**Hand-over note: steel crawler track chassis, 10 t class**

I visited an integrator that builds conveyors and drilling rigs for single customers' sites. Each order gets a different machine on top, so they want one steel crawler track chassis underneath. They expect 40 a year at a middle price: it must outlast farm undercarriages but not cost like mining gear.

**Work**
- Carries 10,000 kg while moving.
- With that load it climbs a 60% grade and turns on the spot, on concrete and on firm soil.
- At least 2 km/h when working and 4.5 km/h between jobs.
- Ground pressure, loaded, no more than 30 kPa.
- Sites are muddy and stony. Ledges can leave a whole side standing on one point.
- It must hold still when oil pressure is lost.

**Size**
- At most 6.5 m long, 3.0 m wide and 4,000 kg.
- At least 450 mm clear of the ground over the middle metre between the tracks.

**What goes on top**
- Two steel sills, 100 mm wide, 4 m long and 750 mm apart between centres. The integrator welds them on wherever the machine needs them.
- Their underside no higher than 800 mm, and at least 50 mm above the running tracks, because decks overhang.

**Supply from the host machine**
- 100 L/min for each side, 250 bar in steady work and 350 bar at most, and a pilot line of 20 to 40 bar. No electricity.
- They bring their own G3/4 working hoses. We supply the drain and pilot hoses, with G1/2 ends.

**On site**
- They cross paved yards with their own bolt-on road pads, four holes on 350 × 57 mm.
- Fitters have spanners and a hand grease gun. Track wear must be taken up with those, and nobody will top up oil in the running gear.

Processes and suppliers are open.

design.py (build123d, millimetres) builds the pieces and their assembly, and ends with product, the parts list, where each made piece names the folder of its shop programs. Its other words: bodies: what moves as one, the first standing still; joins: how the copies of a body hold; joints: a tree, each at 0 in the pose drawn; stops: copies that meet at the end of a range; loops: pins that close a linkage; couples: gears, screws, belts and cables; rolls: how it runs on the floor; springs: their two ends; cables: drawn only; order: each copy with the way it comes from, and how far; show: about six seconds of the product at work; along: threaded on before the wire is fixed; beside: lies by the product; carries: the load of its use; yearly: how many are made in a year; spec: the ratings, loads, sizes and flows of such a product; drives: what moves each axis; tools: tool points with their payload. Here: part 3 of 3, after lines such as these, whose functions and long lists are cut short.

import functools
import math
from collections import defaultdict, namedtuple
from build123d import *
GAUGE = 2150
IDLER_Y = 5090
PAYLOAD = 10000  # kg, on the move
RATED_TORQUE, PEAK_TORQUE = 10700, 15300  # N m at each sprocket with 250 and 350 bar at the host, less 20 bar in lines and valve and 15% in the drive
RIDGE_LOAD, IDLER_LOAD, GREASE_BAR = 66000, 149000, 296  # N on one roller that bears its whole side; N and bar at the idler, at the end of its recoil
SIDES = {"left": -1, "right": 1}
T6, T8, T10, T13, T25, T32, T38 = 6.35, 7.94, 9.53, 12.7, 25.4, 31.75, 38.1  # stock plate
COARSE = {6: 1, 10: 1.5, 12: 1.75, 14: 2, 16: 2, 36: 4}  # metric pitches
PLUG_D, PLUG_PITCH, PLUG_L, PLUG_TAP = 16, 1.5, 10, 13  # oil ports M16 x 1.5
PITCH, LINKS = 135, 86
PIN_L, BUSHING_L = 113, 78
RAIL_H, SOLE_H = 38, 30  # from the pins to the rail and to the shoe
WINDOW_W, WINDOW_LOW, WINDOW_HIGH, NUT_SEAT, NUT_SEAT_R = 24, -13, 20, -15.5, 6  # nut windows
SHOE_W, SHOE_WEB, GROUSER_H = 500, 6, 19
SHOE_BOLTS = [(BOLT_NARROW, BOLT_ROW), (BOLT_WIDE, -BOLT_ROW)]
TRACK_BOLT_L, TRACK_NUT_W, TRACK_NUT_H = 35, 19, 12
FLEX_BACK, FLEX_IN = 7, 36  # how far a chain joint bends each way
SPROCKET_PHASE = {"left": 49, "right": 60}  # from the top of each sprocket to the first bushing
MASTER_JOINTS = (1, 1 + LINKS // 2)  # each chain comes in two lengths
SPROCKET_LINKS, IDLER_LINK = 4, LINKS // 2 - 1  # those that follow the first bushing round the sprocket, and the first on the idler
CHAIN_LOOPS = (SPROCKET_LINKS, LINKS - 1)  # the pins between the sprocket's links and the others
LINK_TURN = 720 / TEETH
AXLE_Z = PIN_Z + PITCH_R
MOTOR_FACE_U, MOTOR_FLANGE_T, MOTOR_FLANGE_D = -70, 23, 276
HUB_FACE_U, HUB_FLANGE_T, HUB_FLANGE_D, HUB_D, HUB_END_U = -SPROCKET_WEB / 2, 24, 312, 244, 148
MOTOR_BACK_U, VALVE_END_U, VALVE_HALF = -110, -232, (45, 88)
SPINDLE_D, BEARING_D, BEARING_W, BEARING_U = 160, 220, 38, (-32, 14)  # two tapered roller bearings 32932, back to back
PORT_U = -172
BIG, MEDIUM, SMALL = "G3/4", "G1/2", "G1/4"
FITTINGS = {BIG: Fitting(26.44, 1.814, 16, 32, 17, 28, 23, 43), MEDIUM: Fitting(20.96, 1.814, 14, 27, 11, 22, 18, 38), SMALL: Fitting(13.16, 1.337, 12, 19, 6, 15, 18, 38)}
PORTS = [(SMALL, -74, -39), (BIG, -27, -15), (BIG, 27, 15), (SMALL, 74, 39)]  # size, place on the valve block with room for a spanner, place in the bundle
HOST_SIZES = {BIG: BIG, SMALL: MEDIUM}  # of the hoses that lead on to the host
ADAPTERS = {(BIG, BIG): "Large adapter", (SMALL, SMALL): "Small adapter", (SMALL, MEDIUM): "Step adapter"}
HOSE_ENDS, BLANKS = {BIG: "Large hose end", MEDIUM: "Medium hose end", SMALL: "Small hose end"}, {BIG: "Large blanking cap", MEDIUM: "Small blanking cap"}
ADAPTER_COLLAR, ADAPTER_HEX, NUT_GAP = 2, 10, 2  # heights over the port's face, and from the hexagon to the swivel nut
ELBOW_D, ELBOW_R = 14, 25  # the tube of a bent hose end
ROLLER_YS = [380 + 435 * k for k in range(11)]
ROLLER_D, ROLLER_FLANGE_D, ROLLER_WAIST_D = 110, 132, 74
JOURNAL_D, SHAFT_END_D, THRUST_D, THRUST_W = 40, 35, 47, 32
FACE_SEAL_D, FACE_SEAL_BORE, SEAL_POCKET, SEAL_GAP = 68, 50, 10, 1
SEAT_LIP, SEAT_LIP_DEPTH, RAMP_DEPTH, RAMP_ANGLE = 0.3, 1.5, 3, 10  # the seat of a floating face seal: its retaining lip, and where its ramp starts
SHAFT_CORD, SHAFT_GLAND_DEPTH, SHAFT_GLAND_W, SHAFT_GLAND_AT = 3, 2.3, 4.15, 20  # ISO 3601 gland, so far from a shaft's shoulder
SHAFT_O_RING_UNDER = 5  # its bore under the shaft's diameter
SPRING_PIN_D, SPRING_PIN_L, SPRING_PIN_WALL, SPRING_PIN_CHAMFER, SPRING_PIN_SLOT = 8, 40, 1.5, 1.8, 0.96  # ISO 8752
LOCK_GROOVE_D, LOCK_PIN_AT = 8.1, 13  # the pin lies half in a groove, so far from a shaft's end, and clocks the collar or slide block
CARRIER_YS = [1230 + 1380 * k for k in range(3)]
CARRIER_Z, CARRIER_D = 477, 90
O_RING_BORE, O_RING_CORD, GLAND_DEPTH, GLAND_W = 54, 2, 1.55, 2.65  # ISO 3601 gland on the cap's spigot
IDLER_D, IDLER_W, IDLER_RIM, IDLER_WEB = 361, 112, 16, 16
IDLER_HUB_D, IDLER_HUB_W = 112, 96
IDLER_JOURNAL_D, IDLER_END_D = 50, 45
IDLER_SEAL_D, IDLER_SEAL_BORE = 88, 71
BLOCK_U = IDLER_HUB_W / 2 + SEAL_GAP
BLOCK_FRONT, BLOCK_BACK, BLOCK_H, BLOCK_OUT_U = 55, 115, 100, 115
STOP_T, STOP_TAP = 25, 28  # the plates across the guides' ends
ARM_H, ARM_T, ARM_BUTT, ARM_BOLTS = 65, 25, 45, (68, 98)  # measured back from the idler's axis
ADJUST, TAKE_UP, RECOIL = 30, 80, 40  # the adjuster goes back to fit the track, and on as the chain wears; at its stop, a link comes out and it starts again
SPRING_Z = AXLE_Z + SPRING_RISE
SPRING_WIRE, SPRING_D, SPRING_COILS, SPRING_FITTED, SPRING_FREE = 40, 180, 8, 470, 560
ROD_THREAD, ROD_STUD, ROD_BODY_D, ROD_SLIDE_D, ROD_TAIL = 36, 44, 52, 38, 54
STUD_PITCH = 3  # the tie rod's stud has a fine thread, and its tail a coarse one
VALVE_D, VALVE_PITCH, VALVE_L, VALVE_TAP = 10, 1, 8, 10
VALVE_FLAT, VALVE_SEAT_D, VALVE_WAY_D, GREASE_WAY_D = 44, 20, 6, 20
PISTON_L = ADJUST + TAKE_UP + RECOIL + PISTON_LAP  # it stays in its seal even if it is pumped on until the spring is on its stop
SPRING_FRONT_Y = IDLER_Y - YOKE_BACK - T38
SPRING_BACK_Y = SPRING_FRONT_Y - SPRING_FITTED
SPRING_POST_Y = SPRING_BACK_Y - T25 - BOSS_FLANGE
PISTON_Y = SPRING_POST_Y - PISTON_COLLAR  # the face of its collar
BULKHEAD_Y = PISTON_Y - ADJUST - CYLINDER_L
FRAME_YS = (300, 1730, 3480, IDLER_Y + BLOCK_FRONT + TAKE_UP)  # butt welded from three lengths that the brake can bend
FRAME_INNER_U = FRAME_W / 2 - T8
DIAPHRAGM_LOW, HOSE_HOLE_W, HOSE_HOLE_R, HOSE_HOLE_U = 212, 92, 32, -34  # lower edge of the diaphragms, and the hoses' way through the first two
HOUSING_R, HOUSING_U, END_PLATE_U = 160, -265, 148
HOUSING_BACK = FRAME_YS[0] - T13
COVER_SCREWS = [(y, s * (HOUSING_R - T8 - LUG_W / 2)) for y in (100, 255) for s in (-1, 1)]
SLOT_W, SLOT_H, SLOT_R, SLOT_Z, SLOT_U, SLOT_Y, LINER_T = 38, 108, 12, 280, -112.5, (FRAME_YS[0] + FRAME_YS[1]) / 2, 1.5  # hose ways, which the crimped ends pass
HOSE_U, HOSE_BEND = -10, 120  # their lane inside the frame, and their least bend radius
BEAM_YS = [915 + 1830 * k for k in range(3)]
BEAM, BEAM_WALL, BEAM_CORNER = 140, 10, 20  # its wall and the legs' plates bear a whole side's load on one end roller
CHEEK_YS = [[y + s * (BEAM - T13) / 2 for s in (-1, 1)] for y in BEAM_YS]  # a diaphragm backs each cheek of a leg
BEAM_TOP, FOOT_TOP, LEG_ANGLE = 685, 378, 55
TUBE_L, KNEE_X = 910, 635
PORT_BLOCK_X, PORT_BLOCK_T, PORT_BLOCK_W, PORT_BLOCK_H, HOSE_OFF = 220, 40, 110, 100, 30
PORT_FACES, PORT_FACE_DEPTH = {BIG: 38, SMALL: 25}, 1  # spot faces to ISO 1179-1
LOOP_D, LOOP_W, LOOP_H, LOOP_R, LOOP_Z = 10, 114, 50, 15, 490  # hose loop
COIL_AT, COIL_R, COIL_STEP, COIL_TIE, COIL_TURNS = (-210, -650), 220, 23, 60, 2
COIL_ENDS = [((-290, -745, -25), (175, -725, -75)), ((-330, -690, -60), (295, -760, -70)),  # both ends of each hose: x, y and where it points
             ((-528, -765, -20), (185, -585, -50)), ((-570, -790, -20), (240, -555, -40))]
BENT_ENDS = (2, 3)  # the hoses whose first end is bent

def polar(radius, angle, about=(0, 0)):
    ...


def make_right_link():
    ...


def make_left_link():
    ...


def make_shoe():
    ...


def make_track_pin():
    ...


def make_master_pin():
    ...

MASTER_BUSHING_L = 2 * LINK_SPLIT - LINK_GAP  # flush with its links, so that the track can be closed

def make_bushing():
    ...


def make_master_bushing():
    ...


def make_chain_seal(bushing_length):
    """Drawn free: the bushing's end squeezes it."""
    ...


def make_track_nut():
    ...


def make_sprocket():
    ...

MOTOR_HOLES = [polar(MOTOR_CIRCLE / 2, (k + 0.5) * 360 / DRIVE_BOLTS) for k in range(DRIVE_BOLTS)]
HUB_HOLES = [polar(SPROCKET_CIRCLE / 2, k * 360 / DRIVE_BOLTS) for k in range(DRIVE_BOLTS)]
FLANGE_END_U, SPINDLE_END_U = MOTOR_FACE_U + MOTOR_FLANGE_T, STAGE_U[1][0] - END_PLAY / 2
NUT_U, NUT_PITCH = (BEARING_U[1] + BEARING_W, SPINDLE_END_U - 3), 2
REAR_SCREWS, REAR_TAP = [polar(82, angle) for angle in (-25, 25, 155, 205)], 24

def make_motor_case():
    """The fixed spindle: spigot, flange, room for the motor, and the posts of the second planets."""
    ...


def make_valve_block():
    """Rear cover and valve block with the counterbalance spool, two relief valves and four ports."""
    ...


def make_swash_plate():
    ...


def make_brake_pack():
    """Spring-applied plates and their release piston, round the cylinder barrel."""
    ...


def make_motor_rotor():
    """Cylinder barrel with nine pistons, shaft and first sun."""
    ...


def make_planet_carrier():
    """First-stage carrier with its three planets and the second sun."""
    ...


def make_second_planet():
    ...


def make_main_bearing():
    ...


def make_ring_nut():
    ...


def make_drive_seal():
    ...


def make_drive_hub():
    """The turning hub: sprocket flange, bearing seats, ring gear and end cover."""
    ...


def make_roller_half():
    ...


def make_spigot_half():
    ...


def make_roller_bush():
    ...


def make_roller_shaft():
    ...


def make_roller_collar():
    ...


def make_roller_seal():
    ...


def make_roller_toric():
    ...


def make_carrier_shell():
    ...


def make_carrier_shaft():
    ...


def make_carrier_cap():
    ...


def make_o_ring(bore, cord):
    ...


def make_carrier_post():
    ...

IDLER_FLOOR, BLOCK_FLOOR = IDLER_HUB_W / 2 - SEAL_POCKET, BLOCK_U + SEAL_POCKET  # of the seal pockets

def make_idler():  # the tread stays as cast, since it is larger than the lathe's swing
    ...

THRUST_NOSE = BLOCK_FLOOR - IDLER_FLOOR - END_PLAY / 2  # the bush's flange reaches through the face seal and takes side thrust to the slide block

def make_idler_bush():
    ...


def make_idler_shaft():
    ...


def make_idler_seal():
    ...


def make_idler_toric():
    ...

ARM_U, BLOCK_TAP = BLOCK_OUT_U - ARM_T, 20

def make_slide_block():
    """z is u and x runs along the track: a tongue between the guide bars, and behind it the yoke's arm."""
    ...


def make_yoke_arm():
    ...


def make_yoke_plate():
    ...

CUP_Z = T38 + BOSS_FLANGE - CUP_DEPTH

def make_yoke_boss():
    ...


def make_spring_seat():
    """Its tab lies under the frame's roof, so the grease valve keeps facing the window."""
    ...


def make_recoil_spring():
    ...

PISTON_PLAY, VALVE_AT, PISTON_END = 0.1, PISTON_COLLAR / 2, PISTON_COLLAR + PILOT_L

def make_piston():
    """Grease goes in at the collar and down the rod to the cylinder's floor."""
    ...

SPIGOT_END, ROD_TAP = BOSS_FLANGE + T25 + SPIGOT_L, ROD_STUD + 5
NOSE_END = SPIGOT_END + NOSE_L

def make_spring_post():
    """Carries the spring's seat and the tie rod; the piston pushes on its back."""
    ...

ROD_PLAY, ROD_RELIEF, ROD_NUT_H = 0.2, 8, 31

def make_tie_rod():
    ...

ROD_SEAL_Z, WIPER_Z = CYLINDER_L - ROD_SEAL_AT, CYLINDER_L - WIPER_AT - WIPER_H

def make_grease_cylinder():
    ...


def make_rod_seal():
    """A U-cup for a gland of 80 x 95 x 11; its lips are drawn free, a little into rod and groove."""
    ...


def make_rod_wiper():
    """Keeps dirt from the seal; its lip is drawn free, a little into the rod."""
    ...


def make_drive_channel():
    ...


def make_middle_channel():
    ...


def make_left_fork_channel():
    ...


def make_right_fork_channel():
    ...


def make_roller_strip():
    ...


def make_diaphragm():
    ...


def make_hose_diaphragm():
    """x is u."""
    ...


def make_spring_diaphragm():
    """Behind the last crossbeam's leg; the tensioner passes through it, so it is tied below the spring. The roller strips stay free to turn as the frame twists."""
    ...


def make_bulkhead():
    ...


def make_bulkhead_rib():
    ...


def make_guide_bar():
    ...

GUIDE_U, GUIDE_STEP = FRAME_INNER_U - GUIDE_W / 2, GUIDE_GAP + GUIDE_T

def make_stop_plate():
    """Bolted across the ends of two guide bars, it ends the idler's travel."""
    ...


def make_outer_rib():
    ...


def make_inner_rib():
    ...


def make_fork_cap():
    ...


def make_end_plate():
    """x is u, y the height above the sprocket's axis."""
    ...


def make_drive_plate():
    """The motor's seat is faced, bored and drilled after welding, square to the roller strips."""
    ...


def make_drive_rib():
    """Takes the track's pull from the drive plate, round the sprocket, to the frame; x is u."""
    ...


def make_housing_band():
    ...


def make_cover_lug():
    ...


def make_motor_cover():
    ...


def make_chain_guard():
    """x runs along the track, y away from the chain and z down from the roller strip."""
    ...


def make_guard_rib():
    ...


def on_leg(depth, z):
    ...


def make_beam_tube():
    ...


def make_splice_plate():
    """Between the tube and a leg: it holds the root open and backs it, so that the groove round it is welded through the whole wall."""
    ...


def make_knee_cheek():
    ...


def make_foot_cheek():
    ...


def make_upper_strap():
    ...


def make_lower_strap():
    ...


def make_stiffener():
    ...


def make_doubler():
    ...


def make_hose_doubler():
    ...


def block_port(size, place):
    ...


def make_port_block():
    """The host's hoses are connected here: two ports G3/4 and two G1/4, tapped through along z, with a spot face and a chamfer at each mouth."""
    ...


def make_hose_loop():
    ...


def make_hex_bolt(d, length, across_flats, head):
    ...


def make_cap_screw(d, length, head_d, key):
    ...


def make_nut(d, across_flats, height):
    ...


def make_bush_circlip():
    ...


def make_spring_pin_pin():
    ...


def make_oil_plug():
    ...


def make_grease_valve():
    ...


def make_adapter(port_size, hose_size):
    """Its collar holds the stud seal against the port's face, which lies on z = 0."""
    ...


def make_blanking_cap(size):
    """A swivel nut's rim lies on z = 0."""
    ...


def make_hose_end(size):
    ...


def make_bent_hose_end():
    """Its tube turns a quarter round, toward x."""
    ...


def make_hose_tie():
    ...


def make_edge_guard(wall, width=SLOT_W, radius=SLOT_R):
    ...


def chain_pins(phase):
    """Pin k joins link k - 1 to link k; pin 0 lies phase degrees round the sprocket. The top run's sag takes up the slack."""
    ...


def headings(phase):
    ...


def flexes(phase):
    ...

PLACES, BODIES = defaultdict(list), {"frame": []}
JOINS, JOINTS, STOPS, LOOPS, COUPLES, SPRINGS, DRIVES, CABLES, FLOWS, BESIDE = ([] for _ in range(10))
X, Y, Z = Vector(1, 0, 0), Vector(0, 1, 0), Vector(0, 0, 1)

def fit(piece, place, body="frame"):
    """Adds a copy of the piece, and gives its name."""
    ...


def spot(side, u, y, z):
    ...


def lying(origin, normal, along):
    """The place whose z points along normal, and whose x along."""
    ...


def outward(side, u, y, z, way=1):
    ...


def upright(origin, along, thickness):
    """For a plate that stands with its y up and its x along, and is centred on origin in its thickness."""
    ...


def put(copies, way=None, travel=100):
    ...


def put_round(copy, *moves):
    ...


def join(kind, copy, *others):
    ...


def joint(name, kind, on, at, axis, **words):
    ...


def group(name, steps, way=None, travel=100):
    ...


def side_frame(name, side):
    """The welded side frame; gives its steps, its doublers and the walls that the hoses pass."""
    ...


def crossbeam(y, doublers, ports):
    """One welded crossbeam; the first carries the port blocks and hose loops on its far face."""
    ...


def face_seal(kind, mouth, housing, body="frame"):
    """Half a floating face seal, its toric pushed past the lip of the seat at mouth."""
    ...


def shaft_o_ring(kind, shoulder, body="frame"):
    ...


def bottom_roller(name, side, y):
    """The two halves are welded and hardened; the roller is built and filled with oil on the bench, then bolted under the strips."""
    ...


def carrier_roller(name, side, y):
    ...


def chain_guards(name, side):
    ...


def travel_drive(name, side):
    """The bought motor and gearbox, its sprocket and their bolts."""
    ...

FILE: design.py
def idler_and_tensioner(name, side):
    """Idler, yoke, preloaded spring and grease cylinder slide into the fork as one."""
    wheel, yoke, ram = f"{name} idler", f"{name} yoke", f"{name} adjuster"
    out, centre = X * side, spot(side, 0, IDLER_Y, AXLE_Z)
    axis = outward(side, 0, IDLER_Y, AXLE_Z)
    idler, shaft = fit("Idler", axis, wheel), fit("Idler shaft", axis, yoke)
    steps, arms, bolts, blocks = [put(idler), put(shaft, out, 200)], [], [], []
    for way in (-1, 1):
        end = outward(side, 0, IDLER_Y, AXLE_Z, way)
        bush = fit("Idler bush", end * Location((0, 0, IDLER_FLOOR + THRUST_NOSE), (180, 0, 0)), wheel)
        block, o_ring = fit("Slide block", end, yoke), shaft_o_ring("Idler", end * Pos(0, 0, BLOCK_FLOOR), yoke)
        turning, still = face_seal("Idler", end * Pos(0, 0, IDLER_HUB_W / 2), idler, wheel), face_seal("Idler", end * Location((0, 0, BLOCK_U), (180, 0, 0)), block, yoke)
        pin = fit("Lock pin", end * lying((-IDLER_END_D / 2, SPRING_PIN_L / 2, BLOCK_OUT_U - LOCK_PIN_AT), Y, -Z), yoke)
        plug = fit("Oil plug", end * Pos(0, 0, BLOCK_OUT_U), yoke)
        join("press", bush, idler)
        join("press", pin, block)
        steps += [*[put(copies, out * way, 130) for copies in (bush, turning, o_ring)], *group(block.lower(), [put(block), put(still, -out * way, 20)], out * way),
                  put(pin, Z, 80), put(plug, out * way, 30)]
        blocks.append(block)
        arms.append(fit("Yoke arm", end * Pos(0, 0, ARM_U), yoke))
        bolts.append(put([fit("M14 bolt", end * Pos(-back, 0, BLOCK_OUT_U), yoke) for back in ARM_BOLTS], out * way, 60))

    at = lambda y, u=0: spot(side, u, y, SPRING_Z)
    along = lambda y: lying(at(y), Y, out)
    plate, boss = fit("Yoke plate", upright(at(SPRING_FRONT_Y + T38 / 2), X, T38), yoke), fit("Yoke boss", along(SPRING_FRONT_Y), yoke)
    join("weld", plate, boss, *arms)
    piston, post, rod = fit("Piston", along(PISTON_Y), ram), fit("Spring post", along(SPRING_POST_Y), ram), fit("Tie rod", along(SPRING_POST_Y + NOSE_END), ram)
    seat = fit("Spring seat", upright(at(SPRING_BACK_Y - T25 / 2), X, T25), ram)
    join("weld", post, seat, piston)
    spring = fit("Recoil spring", along(SPRING_BACK_Y), yoke)
    nut, lock = fit("Spring nut", along(SPRING_FRONT_Y + CUP_Z), ram), fit("Lock nut", along(SPRING_FRONT_Y + CUP_Z + ROD_NUT_H), ram)
    valve = fit("Grease valve", outward(side, VALVE_FLAT, PISTON_Y + VALVE_AT, SPRING_Z), ram)
    cylinder = fit("Grease cylinder", along(BULKHEAD_Y))
    seal = fit("Rod seal", along(BULKHEAD_Y + ROD_SEAL_Z) * Rot(180, 0, 0))
    keeper = fit("M14 bolt", along(BULKHEAD_Y - T25) * Rot(180, 0, 0))
    wiper = fit("Rod wiper", along(BULKHEAD_Y + WIPER_Z))
    join("press", cylinder, seal, wiper)  # folded into their grooves
    tensioner = [put(post), put(seat, Y, 220), put(piston, -Y), put(rod, Y, 60), put(spring, Y, 480),
                 *group(yoke, [put(plate), put(boss, Y, 170), put(arms, Y)], Y, 150), put(nut, Y, 140), put(lock, Y, 140), put(valve, out, 50),
                 *group(f"{name} grease cylinder", [put(cylinder), put(seal, Y, 40), put(wiper, Y, 20)], -Y, PISTON_L),
                 *group(wheel, steps, Y, 250), *bolts]
    stops = [fit("Stop plate", lying(spot(side, way * GUIDE_U, FRAME_YS[-1], AXLE_Z), Y, Z)) for way in (-1, 1)]
    stop_bolts = [fit("Stop bolt", lying(spot(side, way * GUIDE_U, FRAME_YS[-1] + STOP_T, AXLE_Z + v * GUIDE_STEP / 2), Y, Z)) for way in (-1, 1) for v in (-1, 1)]

    # Grease behind the valve's check ball holds the adjuster. A new chain is taut at 0; as it wears, the idler follows it out to the stop plates
    joint(ram, "slide", "frame", at(PISTON_Y - PISTON_L), Y, range=[-ADJUST, TAKE_UP], holds_by="load")
    joint(f"{name} recoil", "slide", ram, at(SPRING_FRONT_Y), Y, range=[-RECOIL, 0], moves=yoke)
    joint(wheel, "hinge", yoke, centre, X)
    STOPS.extend([{"joint": ram, "at": -ADJUST, "between": [piston, cylinder]}, {"joint": ram, "at": TAKE_UP, "between": [blocks[0], stops[0]]},
                  {"joint": f"{name} recoil", "at": 0, "between": [boss, nut]}, {"joint": f"{name} recoil", "at": -RECOIL, "between": [boss, rod]}])
    SPRINGS.append({"copy": spring, "from": [ram, list(at(SPRING_BACK_Y))], "to": [yoke, list(at(SPRING_FRONT_Y))]})
    FLOWS.append({"of": "grease", "bar": GREASE_BAR, "in": list(at(PISTON_Y + VALVE_AT, VALVE_FLAT - VALVE_L - 2)), "out": list(at(PISTON_Y - PISTON_L - ADJUST / 2)), "bore": 5})
    return group(f"{name} tensioner", tensioner, Y, 1300) + [put_round(keeper, -Y * 90, -Z * 350), put(stops, Y), put(stop_bolts, Y)]


def hose(size, way_points):
    CABLES.append({"d": FITTINGS[size].hose, "finish": "black rubber", "through": [["frame", list(point), list(way)] for point, way in way_points]})


def hoses(side, end_plate, channel, diaphragms):
    """Four lines from the valve block, through the frame and up the far face of the first crossbeam to its port block."""
    out, far = X * side, BEAM_YS[0] + BEAM / 2
    uphill = Vector(-side * math.cos(math.radians(LEG_ANGLE)), 0, math.sin(math.radians(LEG_ANGLE)))
    nut, face = ADAPTER_HEX + NUT_GAP, PORT_BLOCK_T / 2 - PORT_FACE_DEPTH
    liners = [fit("End wall guard", upright(spot(side, SLOT_U, FRAME_YS[0] - T13 / 2, SLOT_Z), X, -T13)),
              fit("Side wall guard", upright(spot(side, -FRAME_INNER_U - (T8 + T13) / 2, SLOT_Y, SLOT_Z), Y, -T8 - T13)),
              *[fit("Diaphragm guard", upright(spot(side, HOSE_HOLE_U, y, SLOT_Z), X, -T10)) for y in CHEEK_YS[0]]]
    for liner, wall in zip(liners, (end_plate, channel, *diaphragms)):
        join("glue", liner, wall)
    steps = [put(liners[0], -Y, 40), put(liners[1], -out, 40), put_round(liners[2], Y * 80, -Z * 350), put_round(liners[3], -Y * 40, -Z * 350)]
    for size, place, bundled in PORTS:
        tail, (off, rise), host = nut + FITTINGS[size].nut + FITTINGS[size].ferrule, block_port(size, place), HOST_SIZES[size]
        port, block = spot(side, PORT_U, VALVE_HALF[0], AXLE_Z + place), Vector(side * PORT_BLOCK_X, far + off, BEAM_TOP - BEAM / 2 + rise)
        steps += [put_round(fit(piece, lying(port + Y * stand, Y, X)), Y * 30, -out * 160) for piece, stand in ((ADAPTERS[size, size], 0), (HOSE_ENDS[size], nut))]
        for way, adapter, end in ((out, ADAPTERS[size, size], HOSE_ENDS[size]), (-out, ADAPTERS[size, host], BLANKS[host])):
            steps += [put(fit(piece, lying(block + way * (face + stand), way, Z)), way, 30) for piece, stand in ((adapter, 0), (end, nut))]
        if size == BIG:
            FLOWS.append({"of": "hydraulic oil", "bar": 350, "in": list(block - out * (face + nut)), "out": list(block + out * (face + tail - 5)), "bore": 16})
        z, depth, lane = SLOT_Z + bundled, BEAM / 2 - bundled, far + HOSE_OFF
        leg = [on_leg(depth, height + bundled * math.cos(math.radians(LEG_ANGLE))) for height in (400, LOOP_Z + 30)]
        hose(size, [(port + Y * tail, Y), (spot(side, SLOT_U, HOUSING_BACK, z), Y), (spot(side, SLOT_U, FRAME_YS[0] + 30, z), Y), (spot(side, HOSE_U, 700, z), Y), (spot(side, HOSE_U, SLOT_Y - HOSE_BEND, z), Y),
                    (spot(side, HOSE_U - HOSE_BEND, SLOT_Y, z), -out), (spot(side, -165, SLOT_Y, z), -out), *[(Vector(side * x, lane, height), uphill) for x, height in leg],
                    (Vector(side * TUBE_L / 2, lane, BEAM_TOP - depth), -out), (block + out * (face + tail), -out)])
    return steps


def motor_cover(side):
    cover = fit("Motor cover", outward(side, HOUSING_U - T6, 0, AXLE_Z))
    screws = [fit("Cover screw", outward(side, HOUSING_U - T6, y, AXLE_Z + z, -1)) for y, z in COVER_SCREWS]
    return [put(cover, -X * side, 40), put(screws, -X * side, 50)]


def track(name, side):
    """The chain lies on the idler, and the last link's bushing in the sprocket, which draws the others after it."""
    phase = SPROCKET_PHASE[name]
    pins, ways, bends = chain_pins(phase), headings(phase), flexes(phase)
    sets = []
    for k in range(LINKS):
        body = f"{name} link {k + 1}"
        place = Location((side * GAUGE / 2, *[(a + b) / 2 for a, b in zip(pins[k], pins[k + 1])]), (ways[k], 0, 0))
        eye = lambda end, way=1: place * lying(Y * end * PITCH / 2, X * way, Y)
        holes = [(s * u, y) for s in (-1, 1) for u, y in SHOE_BOLTS]
        sets.append({"links": [fit(piece, place, body) for piece in ("Left link", "Right link")],
                     "pin": fit("Master pin" if k in MASTER_JOINTS else "Track pin", eye(-1, side), body),
                     "bushing": fit("Master bushing" if k + 1 in MASTER_JOINTS else "Bushing", eye(1), body),
                     "seals": [fit("Master seal" if k in MASTER_JOINTS else "Chain seal", eye(-1, way), body) for way in (-1, 1)],
                     "nuts": [fit("Track nut", place * Pos(u, y, NUT_SEAT), body) for u, y in holes],
                     "shoe": fit("Shoe", place, body),
                     "bolts": [fit("Track bolt", place * Location((u, y, -SOLE_H - SHOE_WEB), (180, 0, 0)), body) for u, y in holes],
                     "down": -place.z_axis.direction})
        for link, seal in zip(sets[-1]["links"], sets[-1]["seals"]):
            join("press", link, sets[-1]["pin"], sets[-1]["bushing"], seal)

    at = lambda k: (side * GAUGE / 2, *pins[k])
    joint(f"{name} bushing seat", "hinge", f"{name} sprocket", at(0), X, moves=f"{name} link {LINKS}", range=[0, LINK_TURN], limp=True)
    joint(f"{name} idler wrap", "hinge", "frame", spot(side, 0, IDLER_Y, AXLE_Z), X, moves=f"{name} link {IDLER_LINK + 1}", range=[0, 180 - LINK_TURN / 2 - ways[IDLER_LINK]], limp=True)
    for k in [*range(SPROCKET_LINKS), *range(IDLER_LINK, SPROCKET_LINKS, -1), *range(IDLER_LINK + 1, LINKS - 1)]:
        way = -1 if SPROCKET_LINKS < k <= IDLER_LINK else 1
        on, moves = (f"{name} link {k or LINKS}", f"{name} link {k + 1}")[::way]
        joint(f"{name} pin {k + 1}", "hinge", on, at(k), X * way, moves=moves, range=[-FLEX_BACK - bends[k], FLEX_IN - bends[k]], limp=True)
    LOOPS.extend({"between": [f"{name} link {k}", f"{name} link {k + 1}"], "at": list(at(k)), "axis": list(X)} for k in CHAIN_LOOPS)

    steps = []
    for half, first in enumerate(MASTER_JOINTS):
        length = [sets[(first + k) % LINKS] for k in range(LINKS // 2)]
        pressed = [put(s["bushing"] for s in length), put((s["pin"] for s in length[1:]), X, 130)]
        for s in length:
            for hand, way in enumerate((-X, X)):
                pressed += [put(s["seals"][hand], way, 40), put(s["links"][hand], way, 60)]
        steps += group(f"{name} chain {half + 1}", pressed, Z if half else None, 400)
    steps.append(put((sets[k]["pin"] for k in MASTER_JOINTS), X * side, 130))
    for hand, way in enumerate((-X, X)):
        steps.append(put((nut for s in sets for nut in s["nuts"][2 * hand:2 * hand + 2]), way, 40))
    for s in sets[:0:-1] + sets[:1]:
        steps += [put(s["shoe"], s["down"], 60), put(s["bolts"], s["down"], 50)]
    return {"group": f"{name} track", "steps": steps}


def loose_hoses():
    """The drain and pilot hoses to the host machine, coiled and tied on the floor; the host brings the DN19 working lines."""
    fitting, first = FITTINGS[MEDIUM], 150
    level = fitting.hose / 2 + 3
    for k, ends in enumerate(COIL_ENDS):
        tails = []
        for (x, y, angle), bent in zip(ends, (k in BENT_ENDS, False)):
            tip, way = Vector(x, y, level), Vector(*polar(1, angle))
            aside = Z.cross(way)
            BESIDE.append(fit("Bent hose end" if bent else HOSE_ENDS[MEDIUM], lying(tip, -way, aside)))
            tails.append((tip - way * (fitting.nut + ELBOW_R) + aside * (ELBOW_R + fitting.ferrule), aside) if bent else (tip - way * (fitting.nut + fitting.ferrule), -way))
        turns = [(Vector(*polar(COIL_R + k * COIL_STEP, angle, COIL_AT), level + COIL_STEP * (first - angle) / 360), Vector(*polar(1, angle - 90)))
                 for angle in range(first, COIL_TIE - 360 * COIL_TURNS - 1, -45)]
        hose(MEDIUM, [tails[0], *turns, (tails[1][0], -tails[1][1])])
    BESIDE.append(fit("Hose tie", Location((*polar(COIL_R + (len(COIL_ENDS) - 1) * COIL_STEP / 2, COIL_TIE, COIL_AT), 0), (0, 0, COIL_TIE))))
    return [put(BESIDE, Z)]


def order_of_assembly():
    frames = {name: side_frame(name, side) for name, side in SIDES.items()}
    steps = group("left frame", frames["left"][0])
    for k, y in enumerate(BEAM_YS):
        steps += group(f"crossbeam {k + 1}", crossbeam(y, [doublers[k] for _, doublers, _ in frames.values()], k == 0), X)
    steps += group("right frame", frames["right"][0], X)
    for name, side in SIDES.items():
        for k, y in enumerate(ROLLER_YS):
            steps += bottom_roller(f"{name} roller {k + 1}", side, y)
        for k, y in enumerate(CARRIER_YS):
            steps += carrier_roller(f"{name} carrier {k + 1}", side, y)
        steps += chain_guards(name, side) + travel_drive(name, side) + hoses(side, *frames[name][2]) + motor_cover(side) + idler_and_tensioner(name, side)
    steps += [track(name, side) for name, side in SIDES.items()]
    # Each track is laid round its wheels open, with the adjuster let back, and its second master pin and that link's shoe go in last
    return steps + [{"put": [f"@{name} track" for name in SIDES], "in_place": "wound"}] + loose_hoses()


def travel(steps):
    """The value of every joint once each track has run so many twelfths of a pitch."""
    values = {"roll": sum(steps) / 2 * PITCH / 12}
    for name, step in zip(SIDES, steps):
        whole, part = divmod(step, 12)
        phases = SPROCKET_PHASE[name], SPROCKET_PHASE[name] + part * LINK_TURN / 12
        start, now = map(flexes, phases)
        wrap = headings(phases[1])[IDLER_LINK + whole] - headings(phases[0])[IDLER_LINK]
        values.update({f"{name} sprocket": step * LINK_TURN / 12, f"{name} bushing seat": 0, f"{name} idler wrap": round(wrap, 5)})
        values.update({f"{name} pin {k + 1}": round(now[(k + whole) % LINKS] - start[k], 5) for k in range(LINKS) if k not in CHAIN_LOOPS})
        wheels = [("idler", IDLER_D), *[(f"roller {k + 1}", ROLLER_D) for k in range(1, len(ROLLER_YS))], *[(f"carrier {k + 1}", -CARRIER_D) for k in range(len(CARRIER_YS))]]
        values.update({f"{name} {wheel}": round(math.degrees(2 * step * PITCH / 12 / d), 2) for wheel, d in wheels})
    return values


def show():
    now, moves = (0, 0), []
    for pitches in ((2, 2), (3, 1), (2, 2), (3, 3), (0, 0)):
        while now != (goal := tuple(12 * p for p in pitches)):
            now = tuple(a + (b > a) - (b < a) for a, b in zip(now, goal))
            moves.append({"move": travel(now), "seconds": 0.065, "steady": True})
    return moves


def made(material, finish, *pieces):
    return {piece: {"folder": piece.lower().replace(" ", "_"), "material": material, "finish": finish} for piece in pieces}


def bought(name, material, finish, **words):
    return {"bought": name, "material": material, "finish": finish, **words}


def thread(male, d, pitch, start, end):
    return {"male": male, "d": d, "pitch": pitch, "from": list(start), "to": list(end)}


def along_z(male, d, pitch, start, end):
    return thread(male, d, pitch, (0, 0, start), (0, 0, end))


def drive_part(kilograms, **words):
    return bought("two-speed hydraulic travel motor 65 and 30 cc with brake, planetary gearbox 53:1 and tapered roller bearings, 350 bar, 15300 N m", "steel", "black paint", grams=1000 * kilograms, **words)


def swivel_part(name, size, finish):
    return bought(name, "zinc steel", finish, threads=[along_z(False, *FITTINGS[size][:2], 0, FITTINGS[size].stud - NUT_GAP)])


BLACK, YELLOW_ZINC, S355 = "black paint", "#c9b877 paint", "structural steel S355"
ORDER = order_of_assembly()

if __name__ == "__main__":
    def copies(piece, shape):
        return [place * shape for place in PLACES[piece]]

    assembly = Compound(children=[
        *copies("Drive channel", make_drive_channel()),  # Drive channel
        *copies("Middle channel", make_middle_channel()),  # Middle channel
        *copies("Left fork channel", make_left_fork_channel()),  # Left fork channel
        *copies("Diaphragm", make_diaphragm()),  # Diaphragm
        *copies("Hose diaphragm", make_hose_diaphragm()),  # Hose diaphragm
        *copies("Spring diaphragm", make_spring_diaphragm()),  # Spring diaphragm

        *copies("Bulkhead", make_bulkhead()),  # Bulkhead
        *copies("Bulkhead rib", make_bulkhead_rib()),  # Bulkhead rib
        *copies("Guide bar", make_guide_bar()),  # Guide bar
        *copies("Roller strip", make_roller_strip()),  # Roller strip
        *copies("Outer rib", make_outer_rib()),  # Outer rib
        *copies("Inner rib", make_inner_rib()),  # Inner rib
        *copies("Fork cap", make_fork_cap()),  # Fork cap
        *copies("Carrier post", make_carrier_post()),  # Carrier post
        *copies("Hose doubler", make_hose_doubler()),  # Hose doubler
        *copies("Doubler", make_doubler()),  # Doubler
        *copies("End plate", make_end_plate()),  # End plate
        *copies("Drive plate", make_drive_plate()),  # Drive plate
        *copies("Drive rib", make_drive_rib()),  # Drive rib
        *copies("Housing band", make_housing_band()),  # Housing band
        *copies("Cover lug", make_cover_lug()),  # Cover lug
        *copies("Right fork channel", make_right_fork_channel()),  # Right fork channel
        *copies("Beam tube", make_beam_tube()),  # Beam tube
        *copies("Splice plate", make_splice_plate()),  # Splice plate
        *copies("Lower strap", make_lower_strap()),  # Lower strap
        *copies("Upper strap", make_upper_strap()),  # Upper strap
        *copies("Stiffener", make_stiffener()),  # Stiffener
        *copies("Knee cheek", make_knee_cheek()),  # Knee cheek
        *copies("Foot cheek", make_foot_cheek()),  # Foot cheek
        *copies("Port block", make_port_block()),  # Port block
        *copies("Hose loop", make_hose_loop()),  # Hose loop
        *copies("Roller shaft", make_roller_shaft()),  # Roller shaft
        *copies("Roller bush", make_roller_bush()),  # Roller bush
        *copies("Roller half", make_roller_half()),  # Roller half
        *copies("Spigot half", make_spigot_half()),  # Spigot half
        *copies("Roller seal", make_roller_seal()),  # Roller seal
        *copies("Roller toric", make_roller_toric()),  # Roller toric
        *copies("Roller collar", make_roller_collar()),  # Roller collar
        *copies("Roller O-ring", make_o_ring(SHAFT_END_D - SHAFT_O_RING_UNDER, SHAFT_CORD)),  # Roller O-ring
        *copies("Lock pin", make_spring_pin_pin()),  # Lock pin
        *copies("Bush circlip", make_bush_circlip()),  # Bush circlip
        *copies("Roller bolt", make_hex_bolt(14, 30, 21, 8.8)),  # Roller bolt
        *copies("M14 bolt", make_hex_bolt(14, 40, 21, 8.8)),  # M14 bolt
        *copies("Oil plug", make_oil_plug()),  # Oil plug
        *copies("Carrier shell", make_carrier_shell()),  # Carrier shell
        *copies("Carrier shaft", make_carrier_shaft()),  # Carrier shaft
        *copies("Carrier cap", make_carrier_cap()),  # Carrier cap
        *copies("O-ring", make_o_ring(O_RING_BORE, O_RING_CORD)),  # O-ring
        *copies("Cap screw", make_cap_screw(6, 16, 10, 5)),  # Cap screw
        *copies("Chain guard", make_chain_guard()),  # Chain guard
        *copies("Guard rib", make_guard_rib()),  # Guard rib
        *copies("Guard bolt", make_hex_bolt(14, 25, 21, 8.8)),  # Guard bolt
        *copies("Motor case", make_motor_case()),  # Motor case
        *copies("Drive hub", make_drive_hub()),  # Drive hub
        *copies("Motor rotor", make_motor_rotor()),  # Motor rotor
        *copies("Planet carrier", make_planet_carrier()),  # Planet carrier
        *copies("Valve block", make_valve_block()),  # Valve block
        *copies("Swash plate", make_swash_plate()),  # Swash plate
        *copies("Brake pack", make_brake_pack()),  # Brake pack
        *copies("Ring nut", make_ring_nut()),  # Ring nut
        *copies("Drive seal", make_drive_seal()),  # Drive seal
        *copies("Main bearing", make_main_bearing()),  # Main bearing
        *copies("Rear cover screw", make_cap_screw(12, 45, 18, 10)),  # Rear cover screw
        *copies("Second planet", make_second_planet()),  # Second planet
        *copies("Motor screw", make_hex_bolt(16, 45, 24, 10)),  # Motor screw
        *copies("Sprocket", make_sprocket()),  # Sprocket
        *copies("End wall guard", make_edge_guard(T13)),  # End wall guard
        *copies("Side wall guard", make_edge_guard(T8 + T13)),  # Side wall guard
        *copies("Diaphragm guard", make_edge_guard(T10, HOSE_HOLE_W, HOSE_HOLE_R)),  # Diaphragm guard
        *copies("Small adapter", make_adapter(SMALL, SMALL)),  # Small adapter
        *copies("Step adapter", make_adapter(SMALL, MEDIUM)),  # Step adapter
        *copies("Small hose end", make_hose_end(SMALL)),  # Small hose end
        *copies("Small blanking cap", make_blanking_cap(MEDIUM)),  # Small blanking cap
        *copies("Large adapter", make_adapter(BIG, BIG)),  # Large adapter
        *copies("Large hose end", make_hose_end(BIG)),  # Large hose end
        *copies("Large blanking cap", make_blanking_cap(BIG)),  # Large blanking cap
        *copies("Motor cover", make_motor_cover()),  # Motor cover
        *copies("Cover screw", make_hex_bolt(10, 20, 16, 6.4)),  # Cover screw
        *copies("Idler", make_idler()),  # Idler
        *copies("Idler shaft", make_idler_shaft()),  # Idler shaft
        *copies("Idler bush", make_idler_bush()),  # Idler bush
        *copies("Idler seal", make_idler_seal()),  # Idler seal
        *copies("Idler toric", make_idler_toric()),  # Idler toric
        *copies("Idler O-ring", make_o_ring(IDLER_END_D - SHAFT_O_RING_UNDER, SHAFT_CORD)),  # Idler O-ring
        *copies("Slide block", make_slide_block()),  # Slide block
        *copies("Yoke arm", make_yoke_arm()),  # Yoke arm
        *copies("Yoke plate", make_yoke_plate()),  # Yoke plate
        *copies("Yoke boss", make_yoke_boss()),  # Yoke boss
        *copies("Piston", make_piston()),  # Piston
        *copies("Spring post", make_spring_post()),  # Spring post
        *copies("Tie rod", make_tie_rod()),  # Tie rod
        *copies("Spring seat", make_spring_seat()),  # Spring seat
        *copies("Recoil spring", make_recoil_spring()),  # Recoil spring
        *copies("Spring nut", make_nut(ROD_THREAD, 55, ROD_NUT_H)),  # Spring nut
        *copies("Lock nut", make_nut(ROD_THREAD, 55, 18)),  # Lock nut
        *copies("Grease valve", make_grease_valve()),  # Grease valve
        *copies("Grease cylinder", make_grease_cylinder()),  # Grease cylinder
        *copies("Rod seal", make_rod_seal()),  # Rod seal
        *copies("Rod wiper", make_rod_wiper()),  # Rod wiper
        *copies("Stop plate", make_stop_plate()),  # Stop plate
        *copies("Stop bolt", make_hex_bolt(14, 50, 21, 8.8)),  # Stop bolt
        *copies("Left link", make_left_link()),  # Left link
        *copies("Right link", make_right_link()),  # Right link
        *copies("Track pin", make_track_pin()),  # Track pin
        *copies("Master bushing", make_master_bushing()),  # Master bushing
        *copies("Chain seal", make_chain_seal(BUSHING_L)),  # Chain seal
        *copies("Master seal", make_chain_seal(MASTER_BUSHING_L)),  # Master seal
        *copies("Track nut", make_track_nut()),  # Track nut
        *copies("Shoe", make_shoe()),  # Shoe
        *copies("Track bolt", make_hex_bolt(12, TRACK_BOLT_L, 18, 8)),  # Track bolt
        *copies("Master pin", make_master_pin()),  # Master pin
        *copies("Bushing", make_bushing()),  # Bushing
        *copies("Medium hose end", make_hose_end(MEDIUM)),  # Medium hose end
        *copies("Bent hose end", make_bent_hose_end()),  # Bent hose end
        *copies("Hose tie", make_hose_tie()),  # Hose tie
    ])

product = {
    "name": "Steel crawler track chassis",
    "yearly": 40,
    "pieces": {
        **made(S355, BLACK, "Drive channel", "Middle channel", "Left fork channel", "Right fork channel", "Roller strip", "Diaphragm", "Bulkhead", "Guide bar", "Outer rib", "Inner rib", "Fork cap",
               "Carrier post", "Doubler", "Hose doubler", "End plate", "Drive plate", "Housing band", "Cover lug", "Beam tube", "Knee cheek", "Foot cheek", "Upper strap", "Lower strap", "Stiffener", "Port block",
               "Slide block", "Yoke arm", "Yoke plate", "Yoke boss", "Spring seat", "Bulkhead rib", "Drive rib", "Hose diaphragm", "Splice plate", "Stop plate"),
        **made("structural steel S690QL", BLACK, "Spring diaphragm"),
        **made("mild steel S235", BLACK, "Motor cover", "Chain guard", "Guard rib", "Hose loop"),
        **made("alloy steel 42CrMo4", BLACK, "Left link", "Right link", "Idler"),
        **made("alloy steel 42CrMo4", "#c8922a paint", "Sprocket"),
        **made("alloy steel 42CrMo4", "blackened steel", "Track pin", "Master pin", "Roller shaft", "Idler shaft"),
        **made("case-hardening steel 16MnCr5", "blackened steel", "Bushing", "Master bushing"),
        **made("steel C45", BLACK, "Roller half", "Spigot half", "Carrier shell", "Carrier cap", "Grease cylinder"),
        **made("steel C45", "blackened steel", "Carrier shaft"),
        **made("ductile iron", BLACK, "Roller collar"),
        **made("phosphor bronze", "bronze", "Roller bush", "Idler bush"),
        **made(S355, "chrome", "Piston"),
        "Spring post": {"folder": "spring_post", "material": S355, "finish": BLACK, "threads": [along_z(False, ROD_THREAD, STUD_PITCH, NOSE_END, NOSE_END - ROD_TAP)]},
        "Tie rod": {"folder": "tie_rod", "material": "alloy steel 42CrMo4", "finish": "blackened steel", "threads": [along_z(True, ROD_THREAD, STUD_PITCH, -ROD_STUD, -ROD_RELIEF)]},
        "Shoe": bought("triple-grouser track shoe 500 wide for 135 pitch chain, bolts 72 and 86 x 57, hot-rolled boron steel section, 40 HRC", "bolt steel 23MnB4", BLACK),
        "Recoil spring": bought(f"track recoil compression spring, hot coiled, peened and preset, wire {SPRING_WIRE}, outside {SPRING_D}, free length {SPRING_FREE}, {SPRING_COILS} active coils, ground ends, 1144 N/mm",
                                "spring steel", BLACK, grams=41200),
        "Motor case": drive_part(28, threads=[along_z(True, SPINDLE_D, NUT_PITCH, NUT_U[0], SPINDLE_END_U),
                                              *[thread(False, 16, COARSE[16], (a, b, MOTOR_FACE_U), (a, b, FLANGE_END_U)) for a, b in MOTOR_HOLES],
                                              *[thread(False, 12, COARSE[12], (a, b, MOTOR_BACK_U), (a, b, MOTOR_BACK_U + REAR_TAP)) for a, b in REAR_SCREWS]]),
        "Drive hub": drive_part(24, threads=[thread(False, 14, COARSE[14], (a, b, HUB_FACE_U), (a, b, HUB_FACE_U - HUB_FLANGE_T)) for a, b in HUB_HOLES]),
        "Valve block": drive_part(15.5, threads=[thread(False, *FITTINGS[size][:2], (VALVE_HALF[0], place, PORT_U), (VALVE_HALF[0] - FITTINGS[size].stud - 3, place, PORT_U)) for size, place, _ in PORTS]),
        "Motor rotor": drive_part(4.1),
        "Swash plate": drive_part(1.5),
        "Brake pack": drive_part(2),
        "Planet carrier": drive_part(4.4),
        "Second planet": drive_part(1),
        "Main bearing": drive_part(4.2),
        "Ring nut": drive_part(0.9, threads=[along_z(False, SPINDLE_D, NUT_PITCH, *NUT_U)]),
        "Drive seal": drive_part(0.7),
        **{f"{kind} {part}": bought(f"floating face seal {bore} x {seat - 3}: lapped chilled-iron ring with its NBR toric, for a {seat} mm seat with a {RAMP_ANGLE} degree ramp", material, finish)
           for kind, seat, bore in (("Roller", FACE_SEAL_D, FACE_SEAL_BORE), ("Idler", IDLER_SEAL_D, IDLER_SEAL_BORE))
           for part, material, finish in (("seal", "cast iron", "blackened steel"), ("toric", "rubber NBR", "black rubber"))},
        "Chain seal": bought("track pin seal 27 x 36.6 x 6", "TPU", "black rubber", grams=3.5),
        "Master seal": bought("master pin seal 27 x 36.6 x 9", "TPU", "black rubber", grams=5.2),
        "O-ring": {"bought": f"ORING {O_RING_BORE}x{O_RING_CORD}"},
        **{f"{kind} O-ring": {"bought": f"ORING {seat - SHAFT_O_RING_UNDER}x{SHAFT_CORD}"} for kind, seat in (("Roller", SHAFT_END_D), ("Idler", IDLER_END_D))},
        "Rod seal": bought("hydraulic rod seal 80 x 95 x 10, polyurethane u-cup, 400 bar", "TPU", "blue", grams=19.8),
        "Rod wiper": bought("hydraulic rod wiper 80 x 88 x 5, polyurethane", "TPU", "blue", grams=6.2),
        "End wall guard": bought("edge guard for 13 mm plate", "rubber EPDM", "black rubber"),
        "Side wall guard": bought("edge guard for 21 mm plate", "rubber EPDM", "black rubber"),
        "Diaphragm guard": bought("edge guard for 10 mm plate", "rubber EPDM", "black rubber"),
        "Track bolt": bought("track shoe bolt M12 x 1.25 x 35, class 12.9", "steel", "blackened steel", threads=[along_z(True, 12, 1.25, 0, -TRACK_BOLT_L)]),
        "Track nut": bought("square track nut M12 x 1.25, class 12", "steel", "blackened steel", threads=[along_z(False, 12, 1.25, 0, TRACK_NUT_H)]),
        # The hexagon bolts and cap screws are class 10.9; they and the tie rods' studs are set with threadlocker.
        "M14 bolt": {"bought": "ISO4017 M14x40", "finish": "blackened steel"},
        "Stop bolt": {"bought": "ISO4017 M14x50", "finish": "blackened steel"},
        "Roller bolt": {"bought": "ISO4017 M14x30", "finish": "blackened steel"},
        "Guard bolt": {"bought": "ISO4017 M14x25", "finish": "blackened steel"},
        "Cover screw": {"bought": "ISO4017 M10x20", "finish": "blackened steel"},
        "Motor screw": {"bought": "ISO4017 M16x45", "finish": "blackened steel"},
        "Rear cover screw": {"bought": "ISO4762 M12x45"},
        "Cap screw": {"bought": "ISO4762 M6x16"},
        "Spring nut": {"bought": "ISO4032 M36"},
        "Lock nut": {"bought": "ISO4035 M36"},
        "Lock pin": bought("slotted spring pin ISO 8752 8 x 40, heavy duty, 42.76 kN", "spring steel", "blackened steel", grams=8.903),
        "Bush circlip": bought("bore circlip DIN 472 58 x 2, groove 61 x 2.15", "spring steel", "blackened steel", flexible=True),
        "Oil plug": bought("taper screw plug DIN906 M16x1.5, steel, hexagon socket 8", "mild steel S235", "blackened steel", threads=[along_z(True, PLUG_D, PLUG_PITCH, 0, -PLUG_L)]),
        "Grease valve": bought("track adjuster grease valve M10x1 with check ball and nipple, 400 bar", "zinc steel", "zinc steel", threads=[along_z(True, VALVE_D, VALVE_PITCH, 0, -VALVE_L)]),
        **{piece: bought(f"hydraulic adapter {port} x {nose}, 60 degree cone, with NBR stud seal, 400 bar", "zinc steel", "zinc steel",
                         threads=[along_z(True, *FITTINGS[port][:2], 0, -FITTINGS[port].stud), along_z(True, *FITTINGS[nose][:2], ADAPTER_HEX, ADAPTER_HEX + FITTINGS[nose].stud)]) for (port, nose), piece in ADAPTERS.items()},
        **{piece: swivel_part(f"hydraulic blanking cap {size}", size, "zinc steel") for size, piece in BLANKS.items()},
        "Hose tie": bought("packing tape 40 mm, wound round the coil", "PVC", "#2fae78 plastic", flexible=True),
        **{piece: swivel_part(f"crimped hose end with {size} swivel nut, 400 bar", size, YELLOW_ZINC) for size, piece in HOSE_ENDS.items()},
        "Bent hose end": swivel_part(f"crimped 90 degree hose end with {MEDIUM} swivel nut, 400 bar", MEDIUM, YELLOW_ZINC),
    },
    "bodies": BODIES,
    "joins": JOINS,
    "joints": JOINTS,
    "stops": STOPS,
    "loops": LOOPS,
    "couples": COUPLES,
    "springs": SPRINGS,
    "drives": DRIVES,
    "rolls": {"along": [0, -1, 0], "wheels": [["left roller 1", "Roller half-1"], ["right roller 1", f"Roller half-{len(ROLLER_YS) + 1}"]]},
    # Supply: the host machine's pump and two reversing valve sections, 350 bar and 100 L/min a side, and its 20 to 40 bar pilot line.
    # Each travel motor: working lines A and B (DN19 compact spiral hose, 350 bar, G3/4, 5.9 m/s), case drain and speed pilot (DN6, G1/4), from the port block on the first crossbeam.
    # Each brake is spring-applied and freed by working pressure; the host's stop button centres the valves, and the brakes close.
    # There is no encoder, sensor, board or electric supply.
    "cables": CABLES,
    "beside": BESIDE,
    "order": ORDER,
    "show": show(),
    "carries": [{"on": [f"Beam tube-{k + 1}" for k in range(len(BEAM_YS))], "newtons": 9.81 * PAYLOAD}],
    # The payload's centre lies over the middle crossbeam, but it rests on all three
    "tools": [{"on": "Beam tube-2", "at": [0, BEAM_YS[1], BEAM_TOP], "payload_kg": PAYLOAD}],
    "spec": {"grams": 3520000,
             "loads": [*[{"joint": f"{name} sprocket", "newton_metres": PEAK_TORQUE} for name in SIDES],
                       *[{"on": half, "newtons": RIDGE_LOAD / 2, "way": list(Z)} for half in ("Roller half-1", "Spigot half-1")],
                       {"on": "Idler-1", "newtons": IDLER_LOAD, "way": list(-Y)}, {"in": "Grease cylinder-1", "bar": GREASE_BAR}],
             "flows": FLOWS},
}
